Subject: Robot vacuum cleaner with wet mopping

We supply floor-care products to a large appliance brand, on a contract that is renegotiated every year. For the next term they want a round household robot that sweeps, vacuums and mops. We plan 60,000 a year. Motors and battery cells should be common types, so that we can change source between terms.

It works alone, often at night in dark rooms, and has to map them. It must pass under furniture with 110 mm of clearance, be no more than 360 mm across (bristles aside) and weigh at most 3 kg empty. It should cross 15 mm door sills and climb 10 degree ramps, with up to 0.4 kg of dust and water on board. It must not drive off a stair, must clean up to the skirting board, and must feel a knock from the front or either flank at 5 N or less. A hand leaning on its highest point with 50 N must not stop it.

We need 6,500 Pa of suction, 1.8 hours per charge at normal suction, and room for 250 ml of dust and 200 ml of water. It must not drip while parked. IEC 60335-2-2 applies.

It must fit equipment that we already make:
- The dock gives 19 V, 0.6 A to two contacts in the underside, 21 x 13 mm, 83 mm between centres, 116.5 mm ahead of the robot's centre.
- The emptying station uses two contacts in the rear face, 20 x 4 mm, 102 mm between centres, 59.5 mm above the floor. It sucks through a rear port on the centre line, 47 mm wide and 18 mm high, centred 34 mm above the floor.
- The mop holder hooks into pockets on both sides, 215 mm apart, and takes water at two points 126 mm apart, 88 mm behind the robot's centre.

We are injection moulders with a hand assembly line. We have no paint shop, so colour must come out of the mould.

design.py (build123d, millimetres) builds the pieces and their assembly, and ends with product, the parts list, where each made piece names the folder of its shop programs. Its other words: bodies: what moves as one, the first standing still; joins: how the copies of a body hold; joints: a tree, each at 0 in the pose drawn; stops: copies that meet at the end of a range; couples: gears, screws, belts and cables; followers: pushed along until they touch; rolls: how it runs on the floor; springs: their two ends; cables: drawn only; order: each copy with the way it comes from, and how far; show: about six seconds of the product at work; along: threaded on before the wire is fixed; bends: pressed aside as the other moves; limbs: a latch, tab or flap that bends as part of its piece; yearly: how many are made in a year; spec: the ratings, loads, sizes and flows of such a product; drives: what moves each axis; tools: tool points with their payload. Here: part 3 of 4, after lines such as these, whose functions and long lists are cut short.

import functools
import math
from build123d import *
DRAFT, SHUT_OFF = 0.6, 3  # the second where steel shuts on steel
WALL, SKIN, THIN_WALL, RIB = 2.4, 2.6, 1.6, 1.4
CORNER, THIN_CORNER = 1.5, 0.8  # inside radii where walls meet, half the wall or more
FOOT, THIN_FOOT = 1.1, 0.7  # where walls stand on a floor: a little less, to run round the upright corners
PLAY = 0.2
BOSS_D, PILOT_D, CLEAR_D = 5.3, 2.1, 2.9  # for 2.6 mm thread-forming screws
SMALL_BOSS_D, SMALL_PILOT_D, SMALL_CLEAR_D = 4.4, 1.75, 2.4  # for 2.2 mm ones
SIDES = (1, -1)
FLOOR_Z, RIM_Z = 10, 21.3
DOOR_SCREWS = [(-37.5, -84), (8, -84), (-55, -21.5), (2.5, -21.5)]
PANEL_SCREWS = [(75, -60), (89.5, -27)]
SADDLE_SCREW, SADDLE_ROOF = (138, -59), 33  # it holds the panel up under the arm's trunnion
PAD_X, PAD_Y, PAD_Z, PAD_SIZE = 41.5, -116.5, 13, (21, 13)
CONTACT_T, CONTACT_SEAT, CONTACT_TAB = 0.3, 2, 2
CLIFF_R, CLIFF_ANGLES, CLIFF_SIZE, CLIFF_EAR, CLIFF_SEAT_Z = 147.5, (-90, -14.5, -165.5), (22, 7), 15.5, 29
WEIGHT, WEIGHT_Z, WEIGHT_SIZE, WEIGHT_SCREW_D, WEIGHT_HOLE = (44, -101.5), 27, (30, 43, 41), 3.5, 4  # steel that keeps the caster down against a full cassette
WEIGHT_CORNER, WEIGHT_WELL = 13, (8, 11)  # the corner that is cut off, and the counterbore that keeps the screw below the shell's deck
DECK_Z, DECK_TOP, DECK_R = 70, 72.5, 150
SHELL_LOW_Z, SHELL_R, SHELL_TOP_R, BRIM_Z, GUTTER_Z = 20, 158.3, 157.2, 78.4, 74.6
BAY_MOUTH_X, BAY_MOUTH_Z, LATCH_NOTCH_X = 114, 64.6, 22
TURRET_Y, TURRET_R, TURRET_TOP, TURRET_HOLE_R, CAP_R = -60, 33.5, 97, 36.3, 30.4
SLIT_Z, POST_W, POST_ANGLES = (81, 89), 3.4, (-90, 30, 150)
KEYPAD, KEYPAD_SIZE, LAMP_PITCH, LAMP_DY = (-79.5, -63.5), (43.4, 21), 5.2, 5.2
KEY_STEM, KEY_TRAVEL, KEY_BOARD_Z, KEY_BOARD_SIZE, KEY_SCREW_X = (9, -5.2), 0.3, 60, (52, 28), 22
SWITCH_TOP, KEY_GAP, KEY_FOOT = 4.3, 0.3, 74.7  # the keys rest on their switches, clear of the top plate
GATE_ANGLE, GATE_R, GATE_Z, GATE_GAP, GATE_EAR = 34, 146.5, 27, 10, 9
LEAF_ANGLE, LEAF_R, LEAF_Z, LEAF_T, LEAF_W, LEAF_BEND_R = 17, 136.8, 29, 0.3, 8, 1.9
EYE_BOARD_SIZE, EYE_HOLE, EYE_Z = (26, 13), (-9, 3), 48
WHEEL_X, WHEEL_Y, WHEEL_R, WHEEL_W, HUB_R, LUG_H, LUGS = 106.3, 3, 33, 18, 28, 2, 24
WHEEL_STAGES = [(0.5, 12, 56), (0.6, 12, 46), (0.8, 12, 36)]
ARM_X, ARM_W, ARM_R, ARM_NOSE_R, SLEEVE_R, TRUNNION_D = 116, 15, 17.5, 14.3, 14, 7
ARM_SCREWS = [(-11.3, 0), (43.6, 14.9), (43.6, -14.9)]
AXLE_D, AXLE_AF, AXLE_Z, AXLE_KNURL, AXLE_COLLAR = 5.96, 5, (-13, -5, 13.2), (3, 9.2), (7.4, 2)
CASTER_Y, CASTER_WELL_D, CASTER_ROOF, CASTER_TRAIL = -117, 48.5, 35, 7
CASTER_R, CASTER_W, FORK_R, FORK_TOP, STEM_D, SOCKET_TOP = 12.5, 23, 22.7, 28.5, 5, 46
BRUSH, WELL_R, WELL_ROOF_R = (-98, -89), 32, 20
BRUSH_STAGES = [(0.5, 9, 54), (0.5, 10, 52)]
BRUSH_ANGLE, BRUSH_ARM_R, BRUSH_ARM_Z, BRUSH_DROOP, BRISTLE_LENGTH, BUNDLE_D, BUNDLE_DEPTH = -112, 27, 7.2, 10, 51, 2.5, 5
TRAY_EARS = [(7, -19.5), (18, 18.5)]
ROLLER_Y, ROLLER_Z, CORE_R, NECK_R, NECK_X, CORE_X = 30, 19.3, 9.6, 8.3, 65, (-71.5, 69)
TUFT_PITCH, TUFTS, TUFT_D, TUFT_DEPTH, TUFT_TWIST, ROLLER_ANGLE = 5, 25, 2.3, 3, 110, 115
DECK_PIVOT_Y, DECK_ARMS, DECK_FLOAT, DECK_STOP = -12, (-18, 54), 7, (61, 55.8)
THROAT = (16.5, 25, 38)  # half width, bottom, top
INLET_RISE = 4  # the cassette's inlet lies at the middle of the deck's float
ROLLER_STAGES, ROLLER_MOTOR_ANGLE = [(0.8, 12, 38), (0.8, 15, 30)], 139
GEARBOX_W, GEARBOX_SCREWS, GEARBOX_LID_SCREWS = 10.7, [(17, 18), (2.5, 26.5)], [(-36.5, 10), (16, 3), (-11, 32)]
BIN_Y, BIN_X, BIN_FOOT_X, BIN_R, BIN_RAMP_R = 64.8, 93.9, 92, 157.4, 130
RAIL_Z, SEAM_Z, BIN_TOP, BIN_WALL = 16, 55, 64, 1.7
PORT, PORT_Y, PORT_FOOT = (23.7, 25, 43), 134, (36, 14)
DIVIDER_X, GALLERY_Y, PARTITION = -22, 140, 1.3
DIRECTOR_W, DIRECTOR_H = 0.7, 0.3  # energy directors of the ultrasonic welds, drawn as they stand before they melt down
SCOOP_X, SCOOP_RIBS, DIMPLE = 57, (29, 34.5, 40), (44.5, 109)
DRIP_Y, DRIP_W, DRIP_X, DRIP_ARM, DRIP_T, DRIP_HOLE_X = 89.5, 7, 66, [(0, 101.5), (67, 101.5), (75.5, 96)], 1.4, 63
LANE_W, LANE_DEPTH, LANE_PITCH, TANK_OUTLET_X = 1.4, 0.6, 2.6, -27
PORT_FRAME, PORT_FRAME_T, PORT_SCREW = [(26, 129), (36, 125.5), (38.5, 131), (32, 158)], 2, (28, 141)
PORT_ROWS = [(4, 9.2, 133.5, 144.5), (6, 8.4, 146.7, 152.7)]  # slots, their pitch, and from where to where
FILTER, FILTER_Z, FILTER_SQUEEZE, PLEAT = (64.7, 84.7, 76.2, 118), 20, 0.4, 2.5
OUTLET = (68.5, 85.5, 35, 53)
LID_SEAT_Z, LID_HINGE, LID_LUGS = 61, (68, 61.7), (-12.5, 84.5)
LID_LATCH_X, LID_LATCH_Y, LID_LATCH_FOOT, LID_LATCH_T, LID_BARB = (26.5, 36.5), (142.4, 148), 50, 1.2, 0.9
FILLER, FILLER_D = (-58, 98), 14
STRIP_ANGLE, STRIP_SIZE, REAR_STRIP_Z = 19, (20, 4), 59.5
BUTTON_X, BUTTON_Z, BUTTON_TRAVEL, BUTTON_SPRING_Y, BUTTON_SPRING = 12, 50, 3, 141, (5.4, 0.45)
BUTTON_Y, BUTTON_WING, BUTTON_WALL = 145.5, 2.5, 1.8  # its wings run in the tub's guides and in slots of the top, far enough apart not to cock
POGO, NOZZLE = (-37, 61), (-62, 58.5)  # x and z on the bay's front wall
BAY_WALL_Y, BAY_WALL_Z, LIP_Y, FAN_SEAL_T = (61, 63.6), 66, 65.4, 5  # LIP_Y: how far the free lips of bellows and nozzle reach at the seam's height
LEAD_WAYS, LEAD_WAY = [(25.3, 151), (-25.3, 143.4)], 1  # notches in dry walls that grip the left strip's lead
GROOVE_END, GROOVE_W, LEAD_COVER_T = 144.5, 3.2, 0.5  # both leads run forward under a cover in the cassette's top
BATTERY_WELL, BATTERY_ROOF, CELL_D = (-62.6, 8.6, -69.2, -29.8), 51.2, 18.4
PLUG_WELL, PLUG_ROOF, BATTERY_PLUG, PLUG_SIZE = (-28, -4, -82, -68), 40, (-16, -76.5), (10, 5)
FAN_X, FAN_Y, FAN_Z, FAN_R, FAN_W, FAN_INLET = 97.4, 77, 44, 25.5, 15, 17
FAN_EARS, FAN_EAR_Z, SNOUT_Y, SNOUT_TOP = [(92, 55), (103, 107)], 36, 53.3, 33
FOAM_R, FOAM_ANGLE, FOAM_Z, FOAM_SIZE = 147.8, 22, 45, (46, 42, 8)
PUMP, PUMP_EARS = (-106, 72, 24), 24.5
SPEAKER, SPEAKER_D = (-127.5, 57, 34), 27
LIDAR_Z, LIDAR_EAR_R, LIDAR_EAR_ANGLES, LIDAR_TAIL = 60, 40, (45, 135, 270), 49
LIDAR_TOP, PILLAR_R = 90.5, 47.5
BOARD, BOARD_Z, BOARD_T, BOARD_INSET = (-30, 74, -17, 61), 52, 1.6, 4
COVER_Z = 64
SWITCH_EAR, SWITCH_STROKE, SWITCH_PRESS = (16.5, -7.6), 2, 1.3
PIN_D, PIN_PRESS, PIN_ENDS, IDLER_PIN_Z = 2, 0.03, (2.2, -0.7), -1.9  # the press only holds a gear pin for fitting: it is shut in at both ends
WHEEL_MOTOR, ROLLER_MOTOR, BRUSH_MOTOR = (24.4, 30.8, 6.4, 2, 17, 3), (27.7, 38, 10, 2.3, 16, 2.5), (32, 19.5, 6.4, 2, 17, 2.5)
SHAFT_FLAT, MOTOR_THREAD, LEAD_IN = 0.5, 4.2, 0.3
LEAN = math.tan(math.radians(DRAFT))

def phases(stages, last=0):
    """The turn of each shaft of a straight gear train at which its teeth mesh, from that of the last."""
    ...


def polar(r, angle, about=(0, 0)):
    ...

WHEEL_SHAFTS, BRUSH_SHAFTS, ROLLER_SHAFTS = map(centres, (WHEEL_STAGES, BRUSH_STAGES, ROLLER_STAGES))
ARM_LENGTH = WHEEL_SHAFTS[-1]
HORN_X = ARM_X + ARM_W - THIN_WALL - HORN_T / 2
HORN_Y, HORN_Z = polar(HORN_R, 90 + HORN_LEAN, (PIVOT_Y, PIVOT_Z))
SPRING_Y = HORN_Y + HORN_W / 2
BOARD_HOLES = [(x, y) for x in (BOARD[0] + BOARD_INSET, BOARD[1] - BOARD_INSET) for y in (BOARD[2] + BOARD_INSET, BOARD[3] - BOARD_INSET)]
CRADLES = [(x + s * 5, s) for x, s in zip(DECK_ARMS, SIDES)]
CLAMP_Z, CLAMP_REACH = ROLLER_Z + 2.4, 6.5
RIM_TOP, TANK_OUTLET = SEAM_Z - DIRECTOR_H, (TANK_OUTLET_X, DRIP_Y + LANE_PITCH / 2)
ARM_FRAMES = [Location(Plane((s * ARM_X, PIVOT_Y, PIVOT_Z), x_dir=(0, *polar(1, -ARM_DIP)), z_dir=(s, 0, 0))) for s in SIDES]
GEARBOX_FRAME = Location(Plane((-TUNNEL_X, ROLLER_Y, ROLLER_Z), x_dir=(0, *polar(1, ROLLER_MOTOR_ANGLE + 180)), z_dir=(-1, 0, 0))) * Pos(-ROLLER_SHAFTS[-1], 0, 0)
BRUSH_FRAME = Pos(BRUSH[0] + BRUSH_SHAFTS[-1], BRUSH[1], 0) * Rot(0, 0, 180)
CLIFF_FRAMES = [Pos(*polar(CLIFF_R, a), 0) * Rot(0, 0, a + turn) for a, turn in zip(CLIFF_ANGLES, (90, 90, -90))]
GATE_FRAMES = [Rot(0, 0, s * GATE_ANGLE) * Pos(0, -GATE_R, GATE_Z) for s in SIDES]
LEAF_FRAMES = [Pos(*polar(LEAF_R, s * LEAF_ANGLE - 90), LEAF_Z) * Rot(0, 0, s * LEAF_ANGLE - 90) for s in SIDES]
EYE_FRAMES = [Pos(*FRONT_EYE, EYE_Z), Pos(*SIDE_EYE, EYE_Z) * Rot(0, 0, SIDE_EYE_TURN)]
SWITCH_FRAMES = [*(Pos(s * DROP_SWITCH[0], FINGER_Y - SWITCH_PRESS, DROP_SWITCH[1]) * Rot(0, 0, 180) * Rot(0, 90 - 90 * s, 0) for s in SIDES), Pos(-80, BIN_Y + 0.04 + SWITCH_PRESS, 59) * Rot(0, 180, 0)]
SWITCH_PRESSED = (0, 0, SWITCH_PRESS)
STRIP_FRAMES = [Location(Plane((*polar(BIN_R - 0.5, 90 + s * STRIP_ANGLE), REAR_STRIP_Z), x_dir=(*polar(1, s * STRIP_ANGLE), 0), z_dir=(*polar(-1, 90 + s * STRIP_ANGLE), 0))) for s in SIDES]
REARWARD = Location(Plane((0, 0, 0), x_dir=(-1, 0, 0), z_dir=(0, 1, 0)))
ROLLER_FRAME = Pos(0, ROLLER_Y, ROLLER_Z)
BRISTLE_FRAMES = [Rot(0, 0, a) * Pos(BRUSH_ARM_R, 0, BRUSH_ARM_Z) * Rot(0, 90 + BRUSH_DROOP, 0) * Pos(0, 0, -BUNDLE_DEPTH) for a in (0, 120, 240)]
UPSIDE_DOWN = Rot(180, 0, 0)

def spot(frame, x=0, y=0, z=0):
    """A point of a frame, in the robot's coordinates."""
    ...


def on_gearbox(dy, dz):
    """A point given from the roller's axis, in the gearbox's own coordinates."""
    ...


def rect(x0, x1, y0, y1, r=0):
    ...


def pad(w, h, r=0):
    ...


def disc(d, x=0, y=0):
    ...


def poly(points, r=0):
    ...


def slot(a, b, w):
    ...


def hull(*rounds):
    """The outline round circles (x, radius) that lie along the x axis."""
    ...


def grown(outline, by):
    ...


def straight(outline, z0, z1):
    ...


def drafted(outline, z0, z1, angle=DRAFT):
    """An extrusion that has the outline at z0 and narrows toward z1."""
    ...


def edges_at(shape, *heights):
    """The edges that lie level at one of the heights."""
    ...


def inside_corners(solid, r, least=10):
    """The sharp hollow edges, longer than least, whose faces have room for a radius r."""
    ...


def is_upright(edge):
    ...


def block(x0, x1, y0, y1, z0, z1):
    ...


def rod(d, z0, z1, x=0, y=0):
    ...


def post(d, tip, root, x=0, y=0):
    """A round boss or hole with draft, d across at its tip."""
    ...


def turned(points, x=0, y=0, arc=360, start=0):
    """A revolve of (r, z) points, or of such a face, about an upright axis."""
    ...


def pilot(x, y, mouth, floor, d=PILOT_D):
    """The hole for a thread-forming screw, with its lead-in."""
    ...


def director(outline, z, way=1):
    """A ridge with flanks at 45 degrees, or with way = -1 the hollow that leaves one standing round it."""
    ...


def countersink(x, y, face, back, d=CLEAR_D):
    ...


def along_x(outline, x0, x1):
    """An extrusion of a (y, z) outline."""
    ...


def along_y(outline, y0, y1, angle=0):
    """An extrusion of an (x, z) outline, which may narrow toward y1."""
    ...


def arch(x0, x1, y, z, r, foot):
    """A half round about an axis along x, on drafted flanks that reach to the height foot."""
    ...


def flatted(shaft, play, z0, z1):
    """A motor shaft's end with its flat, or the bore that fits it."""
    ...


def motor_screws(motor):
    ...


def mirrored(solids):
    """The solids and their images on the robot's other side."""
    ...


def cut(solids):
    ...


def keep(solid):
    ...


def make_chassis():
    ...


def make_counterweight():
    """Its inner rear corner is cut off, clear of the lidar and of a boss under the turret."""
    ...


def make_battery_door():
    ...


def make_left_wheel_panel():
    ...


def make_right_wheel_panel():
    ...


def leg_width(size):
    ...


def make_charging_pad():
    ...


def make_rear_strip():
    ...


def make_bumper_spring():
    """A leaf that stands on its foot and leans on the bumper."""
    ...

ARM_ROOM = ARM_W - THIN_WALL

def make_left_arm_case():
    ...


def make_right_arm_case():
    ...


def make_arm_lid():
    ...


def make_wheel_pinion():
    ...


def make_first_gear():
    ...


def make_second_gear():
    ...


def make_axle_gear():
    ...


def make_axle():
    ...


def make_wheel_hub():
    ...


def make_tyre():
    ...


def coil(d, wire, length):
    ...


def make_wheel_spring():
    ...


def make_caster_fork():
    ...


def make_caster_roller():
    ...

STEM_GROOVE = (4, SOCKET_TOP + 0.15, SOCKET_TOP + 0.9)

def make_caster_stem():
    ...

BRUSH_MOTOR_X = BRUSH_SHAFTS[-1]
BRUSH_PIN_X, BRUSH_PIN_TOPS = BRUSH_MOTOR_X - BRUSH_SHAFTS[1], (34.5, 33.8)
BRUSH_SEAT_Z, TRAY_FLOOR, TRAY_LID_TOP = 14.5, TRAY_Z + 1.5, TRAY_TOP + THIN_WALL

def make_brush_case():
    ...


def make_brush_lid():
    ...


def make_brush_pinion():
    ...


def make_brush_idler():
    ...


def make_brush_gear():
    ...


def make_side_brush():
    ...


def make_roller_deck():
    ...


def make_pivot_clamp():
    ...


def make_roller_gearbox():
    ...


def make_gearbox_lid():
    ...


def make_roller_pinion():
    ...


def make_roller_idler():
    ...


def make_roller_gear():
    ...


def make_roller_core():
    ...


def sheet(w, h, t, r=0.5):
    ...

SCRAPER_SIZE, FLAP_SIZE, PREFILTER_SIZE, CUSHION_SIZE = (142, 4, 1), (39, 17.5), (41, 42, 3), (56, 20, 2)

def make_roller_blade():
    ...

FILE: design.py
# ---------------------------------------------------------------- cassette: dust bin and water tank
def bin_outline(t=0, half=BIN_X):
    return (rect(-half + t, half - t, BIN_Y + t, 170, 2.4 - t) & disc(2 * (BIN_R - t))).face()


def bin_wings():
    """The rear wall runs on beyond each side wall, from a rounded root."""
    inner = BIN_R - 1.8
    root = (BIN_X, math.sqrt(inner ** 2 - BIN_X ** 2))
    band = (disc(2 * BIN_R) - disc(2 * inner)) & rect(BIN_X - 1.2, BAY_MOUTH_X - 0.5, 0, 170)
    wing = (band + rect(BIN_X - 1.2, BIN_X, root[1] - 4, root[1] + 1.5)).face()
    wing = wing.fillet_2d(THIN_CORNER, wing.vertices().sort_by_distance(root)[:1])
    return [wing, Rot(0, 180, 0) * wing]


def tub_form(t=0):
    """The tub as a solid, smaller by t."""
    floor, (foot_x, foot_z) = FLOOR_Z + t * 1.4, PORT_FOOT
    with BuildPart() as under:
        add(turned([(0, floor), (BIN_RAMP_R - t / 4, floor), (170, floor + 18), (170, 60), (0, 60)], start=-90))
        add(drafted(rect(-foot_x + t, foot_x - t, 120, 170), 30, foot_z + t))
        cut(drafted(port_frame_outline(0.3 + t), 5, foot_z + t))
        cut(mirrored([drafted(rect(SCOOP_X - t, 120, 60, 170) - disc(2 * (BIN_RAMP_R + 0.5 - t)), 5, RAIL_Z + t)]))
    with BuildPart() as form:
        add([drafted(bin_outline(t), SEAM_Z, RAIL_Z + t), drafted(bin_outline(t, BIN_FOOT_X).translate((0, 0.45, 0)) & bin_outline(t + 0.45), RAIL_Z + t, floor)])
        keep(under.part)
    return form.part


def partitions():
    """Walls inside the cassette, as they are at the seam."""
    t, side = PARTITION, PORT[0] + 1
    x0, x1, y0, y1 = FILTER
    walls = [
        rect(DIVIDER_X, DIVIDER_X + t, BIN_Y, PORT_Y + t), rect(-side - t, side + t, PORT_Y, PORT_Y + t),
        *(rect(s * side, s * (side + t), PORT_Y, 160) for s in SIDES), *(rect(s * side, s * 72, GALLERY_Y, GALLERY_Y + t) for s in SIDES),
        rect(x0 - 4.8, x1 + 0.6 + t, y0 - 0.6 - t, y0 - 0.6), rect(x0 - 4.8, BIN_X, y1 + 0.6, y1 + 0.6 + t),
        rect(x1 + 0.6, x1 + 0.6 + t, BIN_Y, y0 + 2.5), rect(x1 + 0.6, x1 + 0.6 + t, y1 - 2.5, y1 + 1),
        rect(x0 - 4.8, x0 - 4.8 + t, y0 - 1, y0 + 2.5), rect(x0 - 4.8, x0 - 4.8 + t, y1 - 2.5, y1 + 1),
    ]
    return walls


def drip_outline(by=0):
    line = [(0, DRIP_Y), *DRIP_ARM]
    with BuildSketch() as sketch:
        add([slot((-DRIP_X, DRIP_Y), (DRIP_X, DRIP_Y), DRIP_W + 2 * by), *(slot(a, b, DRIP_W - 1 + 2 * by) for a, b in zip(line, line[1:]))])
    return sketch.face()


def port_frame_outline(by=0):
    outline = poly([*PORT_FRAME, *((-x, y) for x, y in PORT_FRAME[::-1])])
    return grown(outline, by) if by else outline


def port_slots(start=0, half=30):
    """The two rows of slots, no further forward than start and no further out than half."""
    return [rect(max(x - w, -half), min(x + w, half), max(y0, start), y1, 0.6) for count, pitch, y0, y1 in PORT_ROWS for k in range(count) for x, w in [((k - (count - 1) / 2) * pitch, pitch / 2 - 0.6)]]


def tub_windows():
    """The inlet in the front wall, the outlet to the fan, and the emptying port with its opening."""
    half, low, high = PORT
    return [
        along_y(Pos(0, INLET_RISE) * rect(-THROAT[0] + 1, THROAT[0] - 1, *THROAT[1:], 2), 40, BIN_Y + 2.6),
        along_x(rect(*OUTLET, 2), BIN_X - 2.6, 130),
        along_y(rect(-half, half, low, high, 1.5), PORT_Y + 1.8, 190, -DRAFT),
        along_y(rect(-17, 17, low + 2, high - 4, 2), PORT_Y - 0.8, PORT_Y + 1.8),
    ]


def tub_notch(front=152, rear=160):
    """The button's way down in the tub's rear wall."""
    return drafted(rect(-BUTTON_X - 0.3, BUTTON_X + 0.3, front, rear), SEAM_Z, BUTTON_Z - BUTTON_TRAVEL)


def make_cassette_tub():
    half, low, high = PORT
    with BuildPart() as walls:
        add([drafted(wall, SEAM_Z, FLOOR_Z, -0.55) for wall in partitions()])
        add(block(-half - 1.5, half + 1.5, PORT_Y + 0.5, 160, FLOOR_Z, high + 2))
        keep(tub_form(0.8))
    with BuildPart() as fittings:
        add([drafted(rect(s * a, s * 17, *ys), high + 2, SEAM_Z) for s in SIDES for a, ys in ((5.5, (143.9, 145.4)), (BUTTON_X + 0.2, (147.4, 149)))])  # guides of the button
        add(post(3.6, SEAM_Z - 3, high + 2, 0, BUTTON_SPRING_Y))
        add([drafted(rect(x - 0.7, x + 0.7, FILTER[2] - 1, FILTER[3] + 1), FLOOR_Z, FILTER_Z) for x in (FILTER[0], FILTER[1] - 2)])  # sills of the filters
        add(mirrored([post(SMALL_BOSS_D, low - 2, FLOOR_Z, *PORT_SCREW)]))
        keep(tub_form(0.8))
    with BuildPart() as tub:
        add(tub_form())
        cut(tub_form(BIN_WALL))
        add(walls.part)
        fillet(inside_corners(tub.part, THIN_CORNER, 9).filter_by(GeomType.LINE).filter_by(is_upright), THIN_CORNER)
        fillet(edges_at(inside_corners(tub.part, THIN_FOOT, 20), FLOOR_Z + BIN_WALL * 1.4, PORT_FOOT[1] + BIN_WALL, high + 2), THIN_FOOT)
        add([fittings.part, *(drafted(wing, SEAM_Z, SHELL_LOW_Z + 0.5) for wing in bin_wings())])
        rib = along_x(poly([(BIN_RAMP_R, FLOOR_Z + 0.5), (BIN_RAMP_R + 13, RAIL_Z + 0.5), (BIN_RAMP_R, RAIL_Z + 0.5)]), -1, 1) & drafted(rect(-0.65, 0.65, 120, 150), RAIL_Z + 1, FLOOR_Z)
        add([rib.rotate(Axis.Z, s * a) & block(-BIN_FOOT_X + 0.5, BIN_FOOT_X - 0.5, 0, 170, 0, 30) for a in SCOOP_RIBS for s in SIDES])
        cut([*tub_windows(), *mirrored([pilot(*PORT_SCREW, PORT_FOOT[1], low - 3.8, SMALL_PILOT_D)])])
        cut(drafted(rect(-half, half, PORT_Y + 2, 170) & disc(2 * BIN_R - 4.6), FLOOR_Z, low - 2))
        cut([straight(outline, low - 3, low + 1) for outline in port_slots(PORT_Y + 3, half - 1.2)])  # grille under the port
        cut(block(-130, 130, 0, 170, RIM_TOP, SEAM_Z))
        edge = (BIN_WALL - DIRECTOR_W) / 2
        add(director(bin_outline(edge), RIM_TOP).cut(director(bin_outline(edge + DIRECTOR_W), RIM_TOP, -1)))
        add([director(grown(wall, (DIRECTOR_W - PARTITION) / 2), RIM_TOP) & straight(bin_outline(BIN_WALL / 2), 0, SEAM_Z) for wall in partitions()[:9]])
        cut(tub_notch())
        cut([straight(Pos(x, y) * pad(3, LEAD_WAY + 0.1), RIM_TOP - LEAD_WAY, SEAM_Z) for x, y in LEAD_WAYS])
        cut([straight(drip_outline(), FLOOR_Z, FLOOR_Z + DRIP_T), rod(1.2, FLOOR_Z, FLOOR_Z + 3, *TANK_OUTLET), straight(rect(-85, 85, BIN_Y + 3, 82, 2), FLOOR_Z, FLOOR_Z + 0.4)])
        cut(mirrored([post(2, FLOOR_Z + 0.6, FLOOR_Z, *DIMPLE)]))
    return tub.part


def make_port_frame():
    top = PORT_FOOT[1]
    with BuildPart() as frame:
        with BuildSketch(Plane.XY.offset(top)):
            add(port_frame_outline())
            Circle(BIN_R - 0.8, mode=Mode.INTERSECT)
            add(port_slots(), mode=Mode.SUBTRACT)
        extrude(amount=-PORT_FRAME_T)
        cut(mirrored([countersink(*PORT_SCREW, top - PORT_FRAME_T, top, SMALL_CLEAR_D)]))
    return frame.part


def make_drip_plate():
    """One lane leads from the tank to the middle, and a second from there to two holes that are equally far. The arm carries no water, as the tank lies on the right."""
    feed, spread = TANK_OUTLET[1], DRIP_Y - LANE_PITCH / 2
    with BuildPart() as plate:
        extrude(drip_outline(-0.1), amount=DRIP_T, dir=(0, 0, 1))
        rim = lambda by: slot((-DRIP_X, DRIP_Y), (DRIP_X, DRIP_Y), DRIP_W - 2 * by)
        add(director(rim(0.4), DRIP_T).cut(director(rim(0.4 + DIRECTOR_W), DRIP_T, -1)))
        add([director(rect(s * LANE_W, s * (DRIP_X + 3), DRIP_Y - DIRECTOR_W / 2, DRIP_Y + DIRECTOR_W / 2), DRIP_T) for s in SIDES])
        add([director(rect(x, x + DIRECTOR_W, DRIP_Y - 0.3, DRIP_Y + DRIP_W / 2 - 0.45), DRIP_T) for x in (TANK_OUTLET_X - 2, LANE_W)])
        add([director(slot(a, b, DIRECTOR_W), DRIP_T) for a, b in zip(DRIP_ARM, DRIP_ARM[1:])])
        lanes = [(TANK_OUTLET, (0, feed)), ((0, feed), (0, spread)), ((-DRIP_HOLE_X, spread), (DRIP_HOLE_X, spread))]
        cut([straight(slot(a, b, LANE_W), DRIP_T - LANE_DEPTH, DRIP_T) for a, b in lanes])
        cut(mirrored([rod(1, 0, DRIP_T, DRIP_HOLE_X, spread)]))
    return plate.part


def lid_field(t=0):
    """The sunken part of the cassette's top: the lid's seat with room for its latch and a fingernail, and the rebate of the hinge."""
    seat = ((rect(-18.5 - t, BIN_X - 2.4 + t, 50, 131 + t) + rect(LID_LATCH_X[0] - 0.8 - t, LID_LATCH_X[1] + 0.8 + t, 120, 160)) & disc(2 * (154.5 + t))).face()
    return [drafted(seat, LID_SEAT_Z - t, BIN_TOP + 1, -1), drafted(rect(-18.3 - t, 120, 50, LID_HINGE[0] + 3.2 + t), LID_SEAT_Z - 2 - t, BIN_TOP + 1, -1)]


def bin_mouth(t=0):
    return rect(-13.5 - t, FILTER[1] + 0.5 + t, FILTER[2] - 0.6 - t, FILTER[3] + 0.6 + t, 1 + t)


def filler_outline(t=0, tab=14):
    return (disc(21.4 + 2 * t) + slot((0, 0), (0, -tab), 9 + 2 * t)).face()


def valve_seat(start=BIN_Y - 1):
    return along_y(disc(3, *NOZZLE), start, BIN_Y + 2.2).fuse(along_y(disc(4.5, *NOZZLE), start, BIN_Y + 0.7))


def strip_slots():
    return [along_y(Pos(x, REAR_STRIP_Z) * pad(1.7, leg_width(STRIP_SIZE) + 0.2), y - 1.8, 190) for f in STRIP_FRAMES for s in SIDES for x, y, _ in [spot(f, s * (STRIP_SIZE[0] / 2 - 0.1), 0, 1)]]


def latch_slot():
    return rect(LID_LATCH_X[0] - 0.3, LID_LATCH_X[1] + 0.3, LID_LATCH_Y[0] - 1, LID_LATCH_Y[1] + PLAY)


def lead_groove(t=0):
    """The pocket of the contact block and the groove of its leads, grown by t."""
    x, z = POGO
    return [block(x - 6.05 - t, x + 6.05 + t, BIN_Y - 1, BIN_Y + 7 + t, z - 2.5 - t, BIN_TOP), straight(slot((x, BIN_Y + 5), (x, GROOVE_END), GROOVE_W + 2 * t), BIN_TOP - 2 - t, BIN_TOP)]


def lead_cover_outline(by=0):
    x = POGO[0]
    return (slot((x, BIN_Y + 5), (x, GROOVE_END), GROOVE_W + 5 + 2 * by) + rect(x - 8.5 - by, x + 8.5 + by, BIN_Y + 0.2 - 3 * by, BIN_Y + 9.5 + by)).face()


def make_lead_cover():
    with BuildPart() as cover:
        extrude(lead_cover_outline(), amount=LEAD_COVER_T, dir=(0, 0, 1))
    return cover.part


def top_notch(front=BUTTON_Y - 0.1, rear=160):
    """The button's room in the top and between its cheeks."""
    return drafted(rect(-BUTTON_X - 0.35, BUTTON_X + 0.35, front, rear), SEAM_Z, DECK_Z)


def wing_slots():
    """The button's upper guide, on both sides of the notch."""
    half = BUTTON_X + BUTTON_WING + 0.4
    return drafted(rect(-half, half, BUTTON_Y - 0.1, BUTTON_Y + BUTTON_WALL + 0.3), SEAM_Z, DECK_Z)


def make_cassette_top():
    ceiling, (hinge_y, hinge_z) = BIN_TOP - THIN_WALL, LID_HINGE
    with BuildPart() as room:
        add(drafted(bin_outline(BIN_WALL), SEAM_Z, ceiling))
        cut([drafted(wall, SEAM_Z, BIN_TOP, -DRAFT) for wall in partitions()])
        cut(lid_field(THIN_WALL))
    with BuildPart() as backing:  # behind the groove of the leads, the filler and the strips
        add([*lead_groove(THIN_WALL), straight(Pos(*FILLER) * filler_outline(1.8, 18), ceiling - 1.5, ceiling), post(FILLER_D + 3, ceiling - 4, ceiling, *FILLER)])
        add([drafted(rect(-12, 12, BIN_R - 0.4 - CONTACT_SEAT, 170), SEAM_Z, BIN_TOP, -DRAFT).rotate(Axis.Z, s * STRIP_ANGLE) for s in SIDES])
        keep(drafted(bin_outline(BIN_WALL / 2), SEAM_Z, ceiling + THIN_WALL / 2))
    with BuildPart() as top:
        add(drafted(bin_outline(), SEAM_Z, BIN_TOP))
        cut(room.part)
        fillet(inside_corners(top.part, THIN_CORNER, 5).filter_by(is_upright), THIN_CORNER)
        fillet(edges_at(inside_corners(top.part, THIN_FOOT, 20), ceiling, LID_SEAT_Z - THIN_WALL, LID_SEAT_Z - 2 - THIN_WALL), THIN_FOOT)
        add([backing.part, *(drafted(wing, SEAM_Z, BIN_TOP) for wing in bin_wings())])
        cut(lid_field())
        fillet(edges_at(inside_corners(top.part, THIN_FOOT, 20), LID_SEAT_Z), THIN_FOOT)
        tongues = [rect(x - 0.7, x + 0.7, BIN_Y + 1, BIN_Y + 3.6) for x in (-78, -51)] + [rect(s * (BIN_X - 3.6), s * (BIN_X - 1), 99.3, 100.7) for s in SIDES]
        tongues += [Rot(0, 0, s * 8) * rect(-0.7, 0.7, BIN_R - 3.8, BIN_R - 1) for s in SIDES]
        add([drafted(tongue, ceiling, SEAM_Z).cut(*lid_field()) for tongue in tongues])
        add([drafted(tongue & bin_outline(BIN_WALL + 0.12), SEAM_Z, SEAM_Z - 2, 2) for tongue in tongues])  # they locate it in the tub for welding
        add([arch(x - 1.5, x + 1.5, hinge_y, hinge_z, 2.3, LID_SEAT_Z - 2.2) for x in LID_LUGS])
        add(drafted((disc(2 * BIN_R - 0.4) - disc(2 * BIN_R - 4.6)) & rect(-LATCH_NOTCH_X + 0.4, LATCH_NOTCH_X - 0.4, 0, 170), BIN_TOP, DECK_Z - 0.4))  # cheeks of the button
        cut([drafted(bin_mouth(), SEAM_Z - 1, BIN_TOP), top_notch(), wing_slots()])
        cut([straight(Pos(*FILLER) * filler_outline(PLAY, 18), BIN_TOP - 1.5, BIN_TOP), post(FILLER_D, SEAM_Z + 2, BIN_TOP, *FILLER), straight(latch_slot(), SEAM_Z + 2, BIN_TOP)])
        cut([*lead_groove(), straight(lead_cover_outline(0.2), BIN_TOP - LEAD_COVER_T, BIN_TOP), rod(GROOVE_W, SEAM_Z + 2, BIN_TOP, POGO[0], GROOVE_END)])
        cut([along_x(disc(1.95, *LID_HINGE), LID_LUGS[0] - 2, 120), valve_seat()])
        cut([*strip_slots(), *(f * straight(pad(STRIP_SIZE[0] + 3, STRIP_SIZE[1] + 1.5, 2), -1, 0) for f in STRIP_FRAMES)])
    return top.part


def latch_sides():
    return drafted(rect(*LID_LATCH_X, 130, 160), LID_SEAT_Z + 1, LID_LATCH_FOOT - 1, SHUT_OFF).fuse(block(*LID_LATCH_X, 130, 160, LID_SEAT_Z + 1, BIN_TOP))


def lid_latch():
    """A hairpin whose rear leg has a barb under the cassette's top; a fingernail presses the leg forward by 1 to free it."""
    (front, rear), t, foot, catch = LID_LATCH_Y, LID_LATCH_T, LID_LATCH_FOOT, LID_SEAT_Z - THIN_WALL
    middle = front + 2.2
    outside = [(front, LID_SEAT_Z + 1), (front + 0.2, foot + 1.2), (middle - 0.8, foot), (middle + 0.8, foot), (middle + 2, foot + 1.2), (rear - 0.2, catch - 3), (rear + LID_BARB, catch - 0.8), (rear + LID_BARB, catch - 0.25), (rear, catch), (rear - 0.1, BIN_TOP)]
    inside = [(rear - t, BIN_TOP), (rear - t - 0.1, catch - 2), (middle + 0.6, foot + t), (middle - 0.6, foot + t), (front + t, BIN_TOP), (front, BIN_TOP)]
    return along_x(poly([*outside, *inside]), *LID_LATCH_X) & latch_sides()


def make_bin_lid():
    hinge_y, hinge_z = LID_HINGE
    knuckles = [(LID_LUGS[0] + 1.7, LID_LUGS[0] + 7.7), (LID_LUGS[1] - 7.7, LID_LUGS[1] - 1.7)]
    with BuildPart() as lid:
        with BuildSketch(Plane.XY.offset(LID_SEAT_Z + 1)):
            add(rect(-17.8, BIN_X - 3.2, hinge_y + 3.2, 130.3, 2) & disc(2 * 153.8))
            add(rect(*LID_LATCH_X, 125, LID_LATCH_Y[0] + 0.5))
            add([rect(*xs, hinge_y, hinge_y + 5) for xs in knuckles])
        extrude(amount=BIN_TOP - LID_SEAT_Z - 1)
        add([lid_latch(), *(along_x(disc(4.5, *LID_HINGE), *xs) for xs in knuckles)])
        cut(along_x(disc(2.15, *LID_HINGE), -20, 100))
    return lid.part


def lid_seal_outline():
    return bin_mouth(3.6).cut(bin_mouth(0.2)).face()


def make_lid_seal():
    with BuildPart() as seal:
        extrude(lid_seal_outline(), amount=1.5, dir=(0, 0, 1))
    return seal.part


def make_fill_plug():
    r = FILLER_D / 2
    with BuildPart() as plug:
        extrude(filler_outline(), amount=1.5, dir=(0, 0, 1))
        add(turned([(r - 1.6, 0), (r + 0.3, 0), (r + 0.3, -4.2), (r - 0.5, -5), (r - 1.5, -5)]))
    return plug.part


def catch_sides():
    """The flanks of the button's catch, from a little under the flange."""
    return drafted(rect(-8.1, 8.1, DECK_Z - 1.2, 120), -1, 10, SHUT_OFF)


def make_release_button():
    """y is the robot's z, and z points rearward."""
    top, under = DECK_Z - 0.5, BIN_TOP - THIN_WALL
    with BuildPart() as button:
        add(drafted(rect(-BUTTON_X, BUTTON_X, BUTTON_Z, top, 0.8), 0, 11.4))
        cut([drafted(rect(-10.2, 10.2, BUTTON_Z + 1.8, top - 6, 1.5), 11.4, 1.8), drafted(rect(-10, 10, top - 4.4, top - 1.6), 0, 9.6)])
        wing = poly([(BUTTON_Z, 0), (top - 1, 0), (top - 1, BUTTON_WALL - 0.7), (BIN_TOP + BUTTON_TRAVEL, BUTTON_WALL), (BUTTON_Z, BUTTON_WALL)])
        add(mirrored([along_x(wing, BUTTON_X - 1, BUTTON_X + BUTTON_WING)]))
        add([drafted(rect(-4.4, 4.4, under - 2, under), 0, -8), *(drafted(rect(s * 3, s * 4.4, under - 5, under - 1), 0, -8) for s in SIDES)])  # seat of the spring
        catch = poly([(top - 0.3, 0.3), (top + 2.8, 7.7), (top + 2.8, 8.4), (top + 1.5, 8.9), (top - 0.3, 8.9)])  # with its ramp, and a bevel that leads it up behind the shell
        add(along_x(catch, -9, 9) & catch_sides())
    return button.part


def make_button_spring():
    return coil(*BUTTON_SPRING, BIN_TOP - THIN_WALL - 2 - PORT[2] - 2)


def make_inlet_flap():
    """Thin, so that 120 Pa opens it."""
    return sheet(*FLAP_SIZE, 0.5)


def make_port_flap():
    """Thick, so that the fan can't suck it through its opening."""
    return sheet(*FLAP_SIZE, 1.5)


def make_prefilter():
    return sheet(*PREFILTER_SIZE)


# ---------------------------------------------------------------- seals, foams and boards
def fan_seal_outline():
    y0, y1, z0, z1 = OUTLET
    return rect(y0 - 3, y1 + 5, z0 - 5, z1 + 5, 3).cut(rect(*OUTLET, 2)).face()


def make_fan_seal():
    with BuildPart() as seal:
        extrude(fan_seal_outline(), amount=FAN_SEAL_T, dir=(0, 0, 1))
    return seal.part


def make_exhaust_foam():
    return sheet(*FOAM_SIZE)


def make_battery_cushion():
    return sheet(*CUSHION_SIZE)


def make_air_nozzle():
    front, back = BAY_WALL_Y[0] + 0.5, BAY_WALL_Y[1] - 0.4
    with BuildPart() as nozzle:
        add(turned([(1, front - 6), (1.8, front - 6), (2.3, front - 3), (3, front - 0.5), (3, front), (2.52, front), (2.52, back),
                    (3.2, back), (3.2, back + 0.6), (2.6, back + 0.9), (3.4, LIP_Y), (2.9, LIP_Y), (1.7, back + 0.8), (1, back + 0.6)]))
    return nozzle.part


def board(outline, holes):
    with BuildPart() as blank:
        with BuildSketch():
            add(outline)
            with Locations(*holes):
                Circle(CLEAR_D / 2, mode=Mode.SUBTRACT)
        extrude(amount=BOARD_T)
    return blank.part


def make_main_board():
    return board(rect(*BOARD, 2), BOARD_HOLES)


def make_board_cover():
    seat, top = BOARD_Z + BOARD_T, COVER_Z + 2
    with BuildPart() as cover:
        add(drafted(rect(*BOARD, 4), COVER_Z - 3, top))
        cut(drafted(grown(rect(*BOARD, 4), -1.8), COVER_Z - 3, COVER_Z))
        cut(drafted(rect(BOARD[0] + 9, BOARD[1] - 9, BOARD[2] - 5, 0.5, 2), top, COVER_Z - 3))  # it leaves the front rows of sockets open to a finger
        add([post(7.4, seat, COVER_Z, x, y) for x, y in BOARD_HOLES])
        cut([post(5.2, seat + 2, top, x, y).fuse(rod(CLEAR_D, seat, top, x, y)) for x, y in BOARD_HOLES])
        with BuildSketch(Plane.XY.offset(COVER_Z)):
            with Locations((sum(BOARD[:2]) / 2, BOARD[3] / 2)):
                with GridLocations(9, 24, 7, 2):
                    SlotOverall(18, 2.5, rotation=90)
        extrude(amount=2, mode=Mode.SUBTRACT)
    return cover.part


def make_key_board():
    return board(pad(*KEY_BOARD_SIZE, 2), [(s * KEY_SCREW_X, 0) for s in SIDES])


def make_infrared_board():
    return board(pad(*EYE_BOARD_SIZE, 2), [EYE_HOLE])


# ---------------------------------------------------------------- bought parts, to their catalogue sizes
def cross_recess(top, d):
    return [drafted(pad(*size), top, top - d * 0.4, 10) for size in ((d, d * 0.25), (d * 0.25, d))]


def pan_screw(d, length, head, high, pointed=True):
    tip = [(d * 0.1, -length), (d / 2, -length + d * 0.8)] if pointed else [(d * 0.38, -length), (d / 2, -length + 0.3)]
    with BuildPart() as screw:
        add(turned([(0, -length), *tip, (d / 2, 0), (head / 2, 0), (head / 2, high * 0.55), (head / 3, high), (0, high)]))
        cut(cross_recess(high, d))
    return screw.part


def flat_screw(d, length, clear):
    with BuildPart() as screw:
        add(turned([(0, -length), (d * 0.1, -length), (d / 2, -length + d * 0.8), (d / 2, d / 2 - clear * 0.88), (clear * 0.88, 0), (0, 0)]))
        cut(cross_recess(0, d))
    return screw.part


def dowel(d, length):
    return turned([(0, 0), (d / 2 - 0.2, 0), (d / 2, 0.2), (d / 2, length - 0.2), (d / 2 - 0.2, length), (0, length)])


def tube(bore, d, length):
    return turned([(bore / 2, 0), (d / 2, 0), (d / 2, length), (bore / 2, length)])


def motor_can(motor, encoder=False):
    """The fixed part of a can motor: its face is z = 0."""
    d, length, boss, shaft, _, screw = motor
    with BuildPart() as can:
        Cylinder(d / 2, length, align=(Align.CENTER, Align.CENTER, Align.MAX))
        fillet(can.edges().filter_by(GeomType.CIRCLE), 0.8)
        add(rod(boss, 0, 1.5))
        add(straight(disc(d - 2), -length - 1.4, -length) if encoder else [block(-1, 1, s * 8, s * 8.5, -length - 2.5, -length) for s in SIDES])
        cut([rod(shaft + 0.05, -length - 3, 2), rod(d - 12, -length + 2, -5), *(rod(screw, -MOTOR_THREAD, 0, 0, y) for y in motor_screws(motor))])
    return can.part


def motor_rotor(motor, reach, flat, encoder=False):
    """The shaft has its flat from the height flat to its end."""
    d, length, _, shaft = motor[:4]
    with BuildPart() as rotor:
        add([rod(shaft, -length - 2 * encoder, flat), flatted(shaft, 0, flat, reach), rod(d - 12.6, -length + 2.1, -5.1)])
        if encoder:
            add(rod(13, -length - 4, -length - 2))
    return rotor.part


def fan_housing():
    snout, roof, motor_end = SNOUT_Y - FAN_Y, SNOUT_TOP - FAN_Z, FAN_W + 11.5
    with BuildPart() as scroll:
        add([rod(2 * FAN_R, 0, FAN_W), block(snout, 0, -FAN_R, roof, 0, FAN_W)])
        add([rod(16, FAN_W, motor_end), straight(rect(-8, 8, -8, 13, 2), motor_end, motor_end + 1.4)])
        for x, y in FAN_EARS:
            u, w = y - FAN_Y, x - FAN_X
            add(along_y(slot((u, w), (math.copysign(20, u), max(w, 4)), 7).cut(disc(CLEAR_D, u, w)), FAN_EAR_Z - FAN_Z, FAN_EAR_Z - FAN_Z + 2))
        cut([rod(2 * FAN_R - 3, 1.4, FAN_W - 1.4), rod(FAN_INLET, 0, 2), block(snout - 1, 0, -FAN_R + 1.5, roof - 1.5, 1.4, FAN_W - 1.4), rod(3.05, 0, motor_end - 1), rod(11, FAN_W + 0.5, motor_end - 1.5)])
    return scroll.part


def fan_impeller():
    with BuildPart() as impeller:
        add([turned([(0, 5), (2.5, 5), (7, 11.4), (20.5, 11.4), (20.5, 12.6), (0, 12.6)]), tube(FAN_INLET, 41, 1).translate((0, 0, 2.2))])
        add([straight(slot((9.2, 0), polar(19.6, 42), 0.9), 3, 11.6).rotate(Axis.Z, a) for a in range(0, 360, 40)])
        add([rod(3, 12, FAN_W + 10.4), rod(10.4, FAN_W + 0.6, FAN_W + 9.9)])
    return impeller.part

def lidar_base():
    outline = hull((0, 34), (LIDAR_TAIL, 13))
    with BuildPart() as base:
        add([straight(outline, LIDAR_Z, LIDAR_Z + 7), rod(24, LIDAR_Z - 12, LIDAR_Z, LIDAR_TAIL)])
        add([straight(slot(polar(33, a), polar(LIDAR_EAR_R, a), 7).cut(disc(CLEAR_D, *polar(LIDAR_EAR_R, a))), LIDAR_Z, LIDAR_Z + 2) for a in LIDAR_EAR_ANGLES])
        cut(straight(grown(outline, -1.5), LIDAR_Z + 1.6, LIDAR_Z + 7))
        add(turned([(0, LIDAR_Z), (18, LIDAR_Z), (18, LIDAR_Z + 2.4), (15, LIDAR_Z + 2.4), (15, LIDAR_Z + 7), (16.5, LIDAR_Z + 7), (16.5, LIDAR_Z + 9), (0, LIDAR_Z + 9)]))
        cut([rod(2.05, LIDAR_Z - 10, LIDAR_Z + 2, LIDAR_TAIL), rod(12.4, LIDAR_Z - 10, LIDAR_Z - 2, LIDAR_TAIL)])
    return base.part


LIDAR_PULLEYS, BELT_Z, BELT_T = (26, 5.2), LIDAR_Z + 4, 1.5


def lidar_head():
    r, eye = LIDAR_PULLEYS[0], sum(SLIT_Z) / 2
    with BuildPart() as head:
        add(turned([(15.05, LIDAR_Z + 2.5), (r + 1, LIDAR_Z + 2.5), (r + 1, BELT_Z - 0.2), (r, BELT_Z - 0.2), (r, BELT_Z + BELT_T + 0.2), (29, BELT_Z + 4), (29, LIDAR_TOP - 1), (28, LIDAR_TOP),
                    (0, LIDAR_TOP), (0, LIDAR_Z + 9.2), (16.7, LIDAR_Z + 9.2), (16.7, LIDAR_Z + 6.9), (15.05, LIDAR_Z + 6.9)]))
        cut([along_y(Pos(x, eye) * pad(w, 6.5, 2.5), -35, -22) for x, w in ((-10, 10), (13, 6.6))])  # lens and laser
    return head.part


def lidar_pulley():
    r = LIDAR_PULLEYS[1]
    return turned([(0, LIDAR_Z - 9.9), (6, LIDAR_Z - 9.9), (6, LIDAR_Z - 2.1), (1, LIDAR_Z - 2.1), (1, BELT_Z - 1.2), (r + 1, BELT_Z - 1.2), (r + 1, BELT_Z - 0.2), (r, BELT_Z - 0.2), (r, BELT_Z + 2.5), (0, BELT_Z + 2.5)])


def lidar_belt():
    inner = hull((0, LIDAR_PULLEYS[0]), (LIDAR_TAIL, LIDAR_PULLEYS[1]))
    return straight(grown(inner, BELT_T).cut(inner), BELT_Z, BELT_Z + BELT_T)


def battery_pack():
    with BuildPart() as pack:
        with BuildSketch(Plane.YZ):
            with GridLocations(CELL_D, CELL_D, 2, 2):
                Circle(CELL_D / 2 + 0.1)
            Rectangle(2 * CELL_D - 3, CELL_D)
            Rectangle(CELL_D, 2 * CELL_D + 0.2)
        extrude(amount=35, both=True)
    return pack.part


def air_pump():
    with BuildPart() as pump:
        add([along_y(Pos(0, 7.5) * pad(12.6, 15, 5), -20, 0), along_y(Pos(0, 7.5) * pad(13, 15, 2), 0, 20), rod(3, 15, 20, 0, 14)])
        add(straight(slot((0, -PUMP_EARS), (0, PUMP_EARS), 7).cut(*(disc(CLEAR_D, 0, s * PUMP_EARS) for s in SIDES)), 6, 7.6))
    return pump.part


def speaker():
    return turned([(0, -5), (7, -5), (7, -2.5), (11.5, 0), (SPEAKER_D / 2, 0), (SPEAKER_D / 2, 2), (11.5, 2), (4, 0.2), (0, 1.2)])


def cliff_sensor():
    seat = CLIFF_SEAT_Z + 1.5
    with BuildPart() as sensor:
        add([straight(pad(*CLIFF_SIZE, 1), RIM_Z, seat + 4), straight(slot((9, 0), (CLIFF_EAR, 0), 6).cut(disc(CLEAR_D, CLIFF_EAR)), seat, seat + 1.6)])
        cut([straight(Pos(s * 5, 0) * pad(8.6, 4.6, 1), RIM_Z, RIM_Z + 0.5) for s in SIDES])
    return sensor.part


def optical_gate():
    half = GATE_GAP / 2
    with BuildPart() as gate:
        add([block(-half - 4, half + 4, -3, 6, 0, 7), straight(slot((0, 6), (0, GATE_EAR), 6.4).cut(disc(CLEAR_D, 0, GATE_EAR)), 0, 1.6)])
        cut(block(-half, half, -3, 3, 0, 7))
    return gate.part


def microswitch():
    """The tip of its free plunger is the origin."""
    with BuildPart() as switch:
        add(block(-1.8, 11, -9.1, -2.6, -2.9, 2.9))
        add(straight(slot((12, SWITCH_EAR[1]), SWITCH_EAR, 5.4).cut(disc(CLEAR_D, *SWITCH_EAR)), -1, 1))
        cut([block(-0.75, 0.75, -3.4, 0, -1.45, 1.45), block(-1.15, 1.15, -4.2 - SWITCH_STROKE, -3.4, -1.85, 1.85)])
    return switch.part


def microswitch_plunger():
    return block(-0.7, 0.7, -3.4, 0, -1.4, 1.4).fuse(block(-1.1, 1.1, -4.2, -3.4, -1.8, 1.8))


def battery_connector():
    """Both halves, mated; the flange's upper face is z = 0."""
    w, t = PLUG_SIZE
    with BuildPart() as pair:
        add([straight(pad(w, t), -15, 7), straight(pad(w + 4, t + 2), -1.2, 0)])
        add(mirrored([along_y(poly([(w / 2, WALL), (w / 2 + 0.6, WALL), (w / 2, WALL + 2.5)]), -1.5, 1.5)]))  # ears
        cut(mirrored([block(w / 2 - 1.7, w / 2 - 0.7, -t, t, 0.5, 6)]))
    return pair.part


def duckbill():
    return turned([(0.9, 0.1), (2.2, 0.1), (2.2, 0.7), (1.52, 0.7), (1.52, 1.8), (1.9, 1.8), (0.5, 6), (0, 6), (0, 5.4), (0.9, 2)])


def bristle_bundle():
    """It is set to droop below the floor; drawn as the floor bends it."""
    root, droop, radii = BUNDLE_DEPTH + 2, math.radians(BRUSH_DROOP), (1.7, 1.75, 1.95, 2.4, 2.9)
    lift = radii[-1] + 0.03 + ((BRISTLE_LENGTH - BUNDLE_DEPTH) * math.sin(droop) - BRUSH_ARM_Z) / math.cos(droop)
    with BuildPart() as bundle:
        add(turned([(0, 0), (BUNDLE_D / 2 + 0.04, 0), (BUNDLE_D / 2 + 0.04, BUNDLE_DEPTH + 0.4), (radii[0], root), (0, root)]))
        loft([Pos(-lift * u * u * (3 - u) / 2, 0, root + u * (BRISTLE_LENGTH - root)) * disc(2 * r) for k, r in enumerate(radii) for u in [k / 4]])
    return bundle.part


def bristle_tuft():
    """It is 0.8 longer than the room down to the floor; drawn as the floor bends it."""
    r, length = TUFT_D / 2 + 0.03, ROLLER_Z - CORE_R + TUFT_DEPTH - 0.1
    return turned([(0, 0), (r, 0), (r, TUFT_DEPTH + 0.2), (1.9, length), (0, length)])


def tact_body():
    return block(-3, 3, -3, 3, 0, 3.5).cut(rod(3.55, 2.6, 3.5), rod(4.6, 1.8 - KEY_TRAVEL, 2.6))


def tact_plunger():
    return rod(3.5, 2.6, SWITCH_TOP).fuse(rod(4.5, 1.8, 2.6))


def contact_block(depth, pins=0):
    with BuildPart() as holder:
        add(block(-6, 6, -2.5, 2.5, -depth, 0))
        if pins:
            add([rod(1.5, 0, pins, s * 3) for s in SIDES])
    return holder.part


def hepa_filter():
    """The outer 2 mm all round are its foam edge, which sills, walls and lid squeeze. 15 pleats give 210 cm2 of medium."""
    x0, x1, y0, y1 = FILTER
    low, top, edge = FILTER_Z - FILTER_SQUEEZE, LID_SEAT_Z + 1, 0.6 + FILTER_SQUEEZE
    taper = (top - low) * LEAN
    with BuildPart() as pleated:
        add(along_x(poly([(y0 - edge + taper, low), (y1 + edge - taper, low), (y1 + edge, top + FILTER_SQUEEZE), (y0 - edge, top + FILTER_SQUEEZE)]), x0, x1))
        cut([block(*xs, y, y + PLEAT / 2 - 0.5, FILTER_Z + 2.5, top - 2.5) for k in range(30) for xs, y in [((x0 + 0.5, x1) if k % 2 else (x0, x1 - 0.5), y0 + 2.4 + k * PLEAT / 2)]])
    return pleated.part


def e_clip():
    return straight(disc(9).cut(disc(4), poly([(0, -1.6), (6, -2.6), (6, 2.6), (0, 1.6)])), 0, 0.7)


# ---------------------------------------------------------------- where the pieces stand
WHEEL_TURNS, BRUSH_TURNS, ROLLER_TURNS = phases(WHEEL_STAGES), phases(BRUSH_STAGES, BRUSH_ANGLE), phases(ROLLER_STAGES, ROLLER_MOTOR_ANGLE - ROLLER_ANGLE)
WHEEL_GEARS = [[f * Pos(x, 0, 0) * Rot(0, 0, turn) for f in ARM_FRAMES] for x, turn in zip(WHEEL_SHAFTS, WHEEL_TURNS)]
BRUSH_GEARS = [BRUSH_FRAME * Pos(x, 0, 0) * Rot(0, 0, turn) for x, turn in zip(BRUSH_SHAFTS, BRUSH_TURNS)]
ROLLER_GEARS = [GEARBOX_FRAME * Pos(x, 0, 0) * Rot(0, 0, turn) for x, turn in zip(ROLLER_SHAFTS, ROLLER_TURNS)]
WHEEL_FRAMES = [f * Pos(0, 0, WHEEL_X - ARM_X) for f in WHEEL_GEARS[3]]
CORE_FRAME = ROLLER_FRAME * Rot(ROLLER_ANGLE, 0, 0)
ROLLER_CAP_FRAME = Location(Plane((77, ROLLER_Y, ROLLER_Z), x_dir=(0, -1, 0), z_dir=(-1, 0, 0)))
BRUSH_HEAD_FRAME = Pos(*BRUSH) * Rot(0, 0, BRUSH_ANGLE)
BRUSH_MOTOR_FRAME = Pos(BRUSH[0] + BRUSH_MOTOR_X, BRUSH[1], TRAY_LID_TOP) * UPSIDE_DOWN
CASTER_FRAME, TURRET_FRAME = Pos(0, CASTER_Y), Pos(0, TURRET_Y)
FLAP_FRAMES = [Pos(0, y, z) * REARWARD for y, z in ((BIN_Y + BIN_WALL + 0.2, THROAT[2] + INLET_RISE - 5.5), (PORT_Y + 1.8, sum(PORT[1:]) / 2))]
KEY_SPOTS = [(KEYPAD[0] + s * KEY_STEM[0], KEYPAD[1] + KEY_STEM[1], KEY_BOARD_Z + BOARD_T) for s in SIDES]

if __name__ == "__main__":
    screw6, screw8, screw10 = (pan_screw(2.6, length, 4.9, 2.1) for length in (6, 8, 10))
    small_screw, flat, small_flat = pan_screw(2.2, 8, 4.2, 1.8), flat_screw(2.6, 8, CLEAR_D), flat_screw(2.2, 8, SMALL_CLEAR_D)
    motor_screw, wheel_screw = (pan_screw(2.5, length, 5, 2.1, False) for length in (5, 8))
    wheel_motor_screw = pan_screw(3, 5, 5.6, 2.4, False)
    arm_lid, wheel_pinion, first_gear, second_gear, axle_gear = make_arm_lid(), make_wheel_pinion(), make_first_gear(), make_second_gear(), make_axle_gear()
    axle, hub, tyre, wheel_spring, axle_bush = make_axle(), make_wheel_hub(), make_tyre(), make_wheel_spring(), tube(6, 9, 4)
    wheel_can, wheel_rotor = motor_can(WHEEL_MOTOR, True), motor_rotor(WHEEL_MOTOR, 13.1, 9.8, True)
    charging_pad, rear_strip, leaf, eye_board, clamp = make_charging_pad(), make_rear_strip(), make_bumper_spring(), make_infrared_board(), make_pivot_clamp()
    cliff, gate, switch, tact, plunger = cliff_sensor(), optical_gate(), microswitch(), tact_body(), tact_plunger()
    blade, tuft, bristles = make_roller_blade(), bristle_tuft(), bristle_bundle()

    assembly = Compound(children=[
        Location() * make_chassis(),  # Chassis-1
        Location() * make_battery_door(),  # Battery door-1
        *[Pos(x, y, FLOOR_Z) * UPSIDE_DOWN * flat for x, y in DOOR_SCREWS],  # Door screw
        Location() * make_left_wheel_panel(),  # Left wheel panel-1
        Location() * make_right_wheel_panel(),  # Right wheel panel-1
        *[Pos(s * x, y, FLOOR_Z) * UPSIDE_DOWN * flat for s in SIDES for x, y in PANEL_SCREWS],  # Panel screw
        *[Pos(s * SADDLE_SCREW[0], SADDLE_SCREW[1], RIM_Z) * UPSIDE_DOWN * small_flat for s in SIDES],  # Saddle screw
        Pos(*WEIGHT, WEIGHT_Z) * make_counterweight(),  # Counterweight-1
        Pos(*WEIGHT, WEIGHT_Z + WEIGHT_SIZE[2] - WEIGHT_WELL[1]) * pan_screw(WEIGHT_SCREW_D, 38, 6.6, 2.9),  # Weight screw-1
        *[Pos(s * PAD_X, PAD_Y, PAD_Z) * charging_pad for s in SIDES],  # Charging pad
        *[f * cliff for f in CLIFF_FRAMES],  # Cliff sensor
        *[f * Pos(CLIFF_EAR, 0, CLIFF_SEAT_Z + 3.1) * screw8 for f in CLIFF_FRAMES],  # Cliff sensor screw
        *[f * gate for f in GATE_FRAMES],  # Bump sensor
        *[f * Pos(0, GATE_EAR, 1.6) * screw8 for f in GATE_FRAMES],  # Bump sensor screw
        *[f * leaf for f in LEAF_FRAMES],  # Bumper spring
        *[f * Pos(0, 0, LEAF_T) * screw6 for f in LEAF_FRAMES],  # Spring screw
        *[f * eye_board for f in EYE_FRAMES],  # Infrared board
        *[f * Pos(*EYE_HOLE, BOARD_T) * screw8 for f in EYE_FRAMES],  # Infrared board screw
        *[f * switch for f in SWITCH_FRAMES],  # Microswitch
        *[f * Pos(0, -pressed) * microswitch_plunger() for f, pressed in zip(SWITCH_FRAMES, SWITCH_PRESSED)],  # Microswitch plunger
        *[Pos(*spot(f, *SWITCH_EAR)) * Pos(0, 0, 1) * screw8 for f in SWITCH_FRAMES],  # Switch screw

        ARM_FRAMES[0] * make_left_arm_case(),  # Left arm case-1
        ARM_FRAMES[1] * make_right_arm_case(),  # Right arm case-1
        *[f * arm_lid for f in ARM_FRAMES],  # Arm lid
        *[f * Pos(x, y, ARM_W) * small_flat for f in ARM_FRAMES for x, y in ARM_SCREWS],  # Arm lid screw
        *[f * wheel_can for f in ARM_FRAMES],  # Wheel motor
        *[f * wheel_rotor for f in WHEEL_GEARS[0]],  # Wheel motor rotor
        *[f * Pos(0, y, THIN_WALL) * wheel_motor_screw for f in ARM_FRAMES for y in motor_screws(WHEEL_MOTOR)],  # Wheel motor screw
        *[f * Pos(WHEEL_SHAFTS[1], 0, PIN_ENDS[0]) * dowel(PIN_D, 12) for f in ARM_FRAMES],  # First pin
        *[f * Pos(WHEEL_SHAFTS[2], 0, PIN_ENDS[1]) * dowel(PIN_D, 14) for f in ARM_FRAMES],  # Second pin
        *[f * Pos(ARM_LENGTH, 0, z) * axle_bush for f in ARM_FRAMES for z in (-2.2, ARM_ROOM - 4)],  # Axle bush
        *[f * wheel_pinion for f in WHEEL_GEARS[0]],  # Wheel pinion
        *[f * first_gear for f in WHEEL_GEARS[1]],  # First gear
        *[f * second_gear for f in WHEEL_GEARS[2]],  # Second gear
        *[f * axle_gear for f in WHEEL_GEARS[3]],  # Axle gear
        *[f * axle for f in WHEEL_GEARS[3]],  # Axle
        *[f * hub for f in WHEEL_FRAMES],  # Wheel hub
        *[f * tyre for f in WHEEL_FRAMES],  # Tyre
        *[f * Pos(0, 0, AXLE_Z[0] - 1.8) * UPSIDE_DOWN * wheel_screw for f in WHEEL_GEARS[3]],  # Wheel screw
        *[Pos(s * HORN_X, SPRING_Y, HORN_Z) * REARWARD * wheel_spring for s in SIDES],  # Wheel spring

        CASTER_FRAME * make_caster_fork(),  # Caster fork-1
        CASTER_FRAME * make_caster_stem(),  # Caster stem-1
        CASTER_FRAME * Pos(0, CASTER_TRAIL, CASTER_R) * Rot(0, 90, 0) * make_caster_roller(),  # Caster roller-1
        CASTER_FRAME * Pos(-15, CASTER_TRAIL, CASTER_R) * Rot(0, 90, 0) * dowel(3, 30),  # Caster axle-1
        CASTER_FRAME * Pos(0, 0, STEM_GROOVE[1] + 0.03) * e_clip(),  # Caster clip-1

        Pos(*BRUSH) * make_brush_case(),  # Brush case-1
        Pos(*BRUSH, TRAY_FLOOR - 3.5) * tube(8, 10, 4),  # Brush bush-1
        Pos(*BRUSH) * make_brush_lid(),  # Brush lid-1
        *[Pos(*BRUSH) * Pos(x, y, TRAY_LID_TOP) * screw10 for x, y in TRAY_EARS],  # Brush case screw
        BRUSH_MOTOR_FRAME * motor_can(BRUSH_MOTOR),  # Brush motor-1
        BRUSH_GEARS[0] * Pos(0, 0, TRAY_LID_TOP) * UPSIDE_DOWN * motor_rotor(BRUSH_MOTOR, 5.4, 2),  # Brush motor rotor-1
        *[BRUSH_MOTOR_FRAME * Pos(0, y, THIN_WALL) * motor_screw for y in motor_screws(BRUSH_MOTOR)],  # Brush motor screw
        Pos(*BRUSH) * Pos(BRUSH_PIN_X, 0, BRUSH_PIN_TOPS[1] - 10) * dowel(PIN_D, 10),  # Idler pin-1
        Pos(*BRUSH, BRUSH_PIN_TOPS[0] - 8) * dowel(PIN_D, 8),  # Brush pin-1
        BRUSH_GEARS[0] * make_brush_pinion(),  # Brush pinion-1
        BRUSH_GEARS[1] * make_brush_idler(),  # Brush idler-1
        BRUSH_GEARS[2] * make_brush_gear(),  # Brush gear-1
        BRUSH_HEAD_FRAME * make_side_brush(),  # Side brush-1
        *[BRUSH_HEAD_FRAME * f * bristles for f in BRISTLE_FRAMES],  # Bristle bundle
        Pos(*BRUSH, BRUSH_SEAT_Z - 2) * UPSIDE_DOWN * screw10,  # Side brush screw-1

        Location() * make_roller_deck(),  # Roller deck-1
        *[Pos(x, DECK_PIVOT_Y + CLAMP_REACH, CLAMP_Z) * clamp for x, _ in CRADLES],  # Pivot clamp
        *[Pos(x, DECK_PIVOT_Y + CLAMP_REACH, CLAMP_Z + 2.4) * screw8 for x, _ in CRADLES],  # Clamp screw
        GEARBOX_FRAME * make_roller_gearbox(),  # Roller gearbox-1
        *[GEARBOX_FRAME * Pos(*on_gearbox(*p), 2) * screw8 for p in GEARBOX_SCREWS],  # Gearbox screw
        GEARBOX_FRAME * make_gearbox_lid(),  # Gearbox lid-1
        *[GEARBOX_FRAME * Pos(*on_gearbox(*p), GEARBOX_W + THIN_WALL) * small_screw for p in GEARBOX_LID_SCREWS],  # Gearbox lid screw
        GEARBOX_FRAME * motor_can(ROLLER_MOTOR),  # Roller motor-1
        ROLLER_GEARS[0] * motor_rotor(ROLLER_MOTOR, 10.4, 6.8),  # Roller motor rotor-1
        *[GEARBOX_FRAME * Pos(0, y, 2) * motor_screw for y in motor_screws(ROLLER_MOTOR)],  # Roller motor screw
        ROLLER_GEARS[1] * Pos(0, 0, IDLER_PIN_Z) * dowel(2.5, 14),  # Roller idler pin-1
        ROLLER_GEARS[2] * Pos(0, 0, 2.7) * dowel(3, 12),  # Roller gear pin-1
        ROLLER_GEARS[2] * Pos(0, 0, 0.2) * tube(12, 15, 2),  # Roller bush-1
        ROLLER_GEARS[0] * make_roller_pinion(),  # Roller pinion-1
        ROLLER_GEARS[1] * make_roller_idler(),  # Roller idler-1
        ROLLER_GEARS[2] * make_roller_gear(),  # Roller gear-1
        CORE_FRAME * make_roller_core(),  # Roller core-1
        *[CORE_FRAME * Rot(a, 0, 0) * blade for a in (0, 180)],  # Roller blade
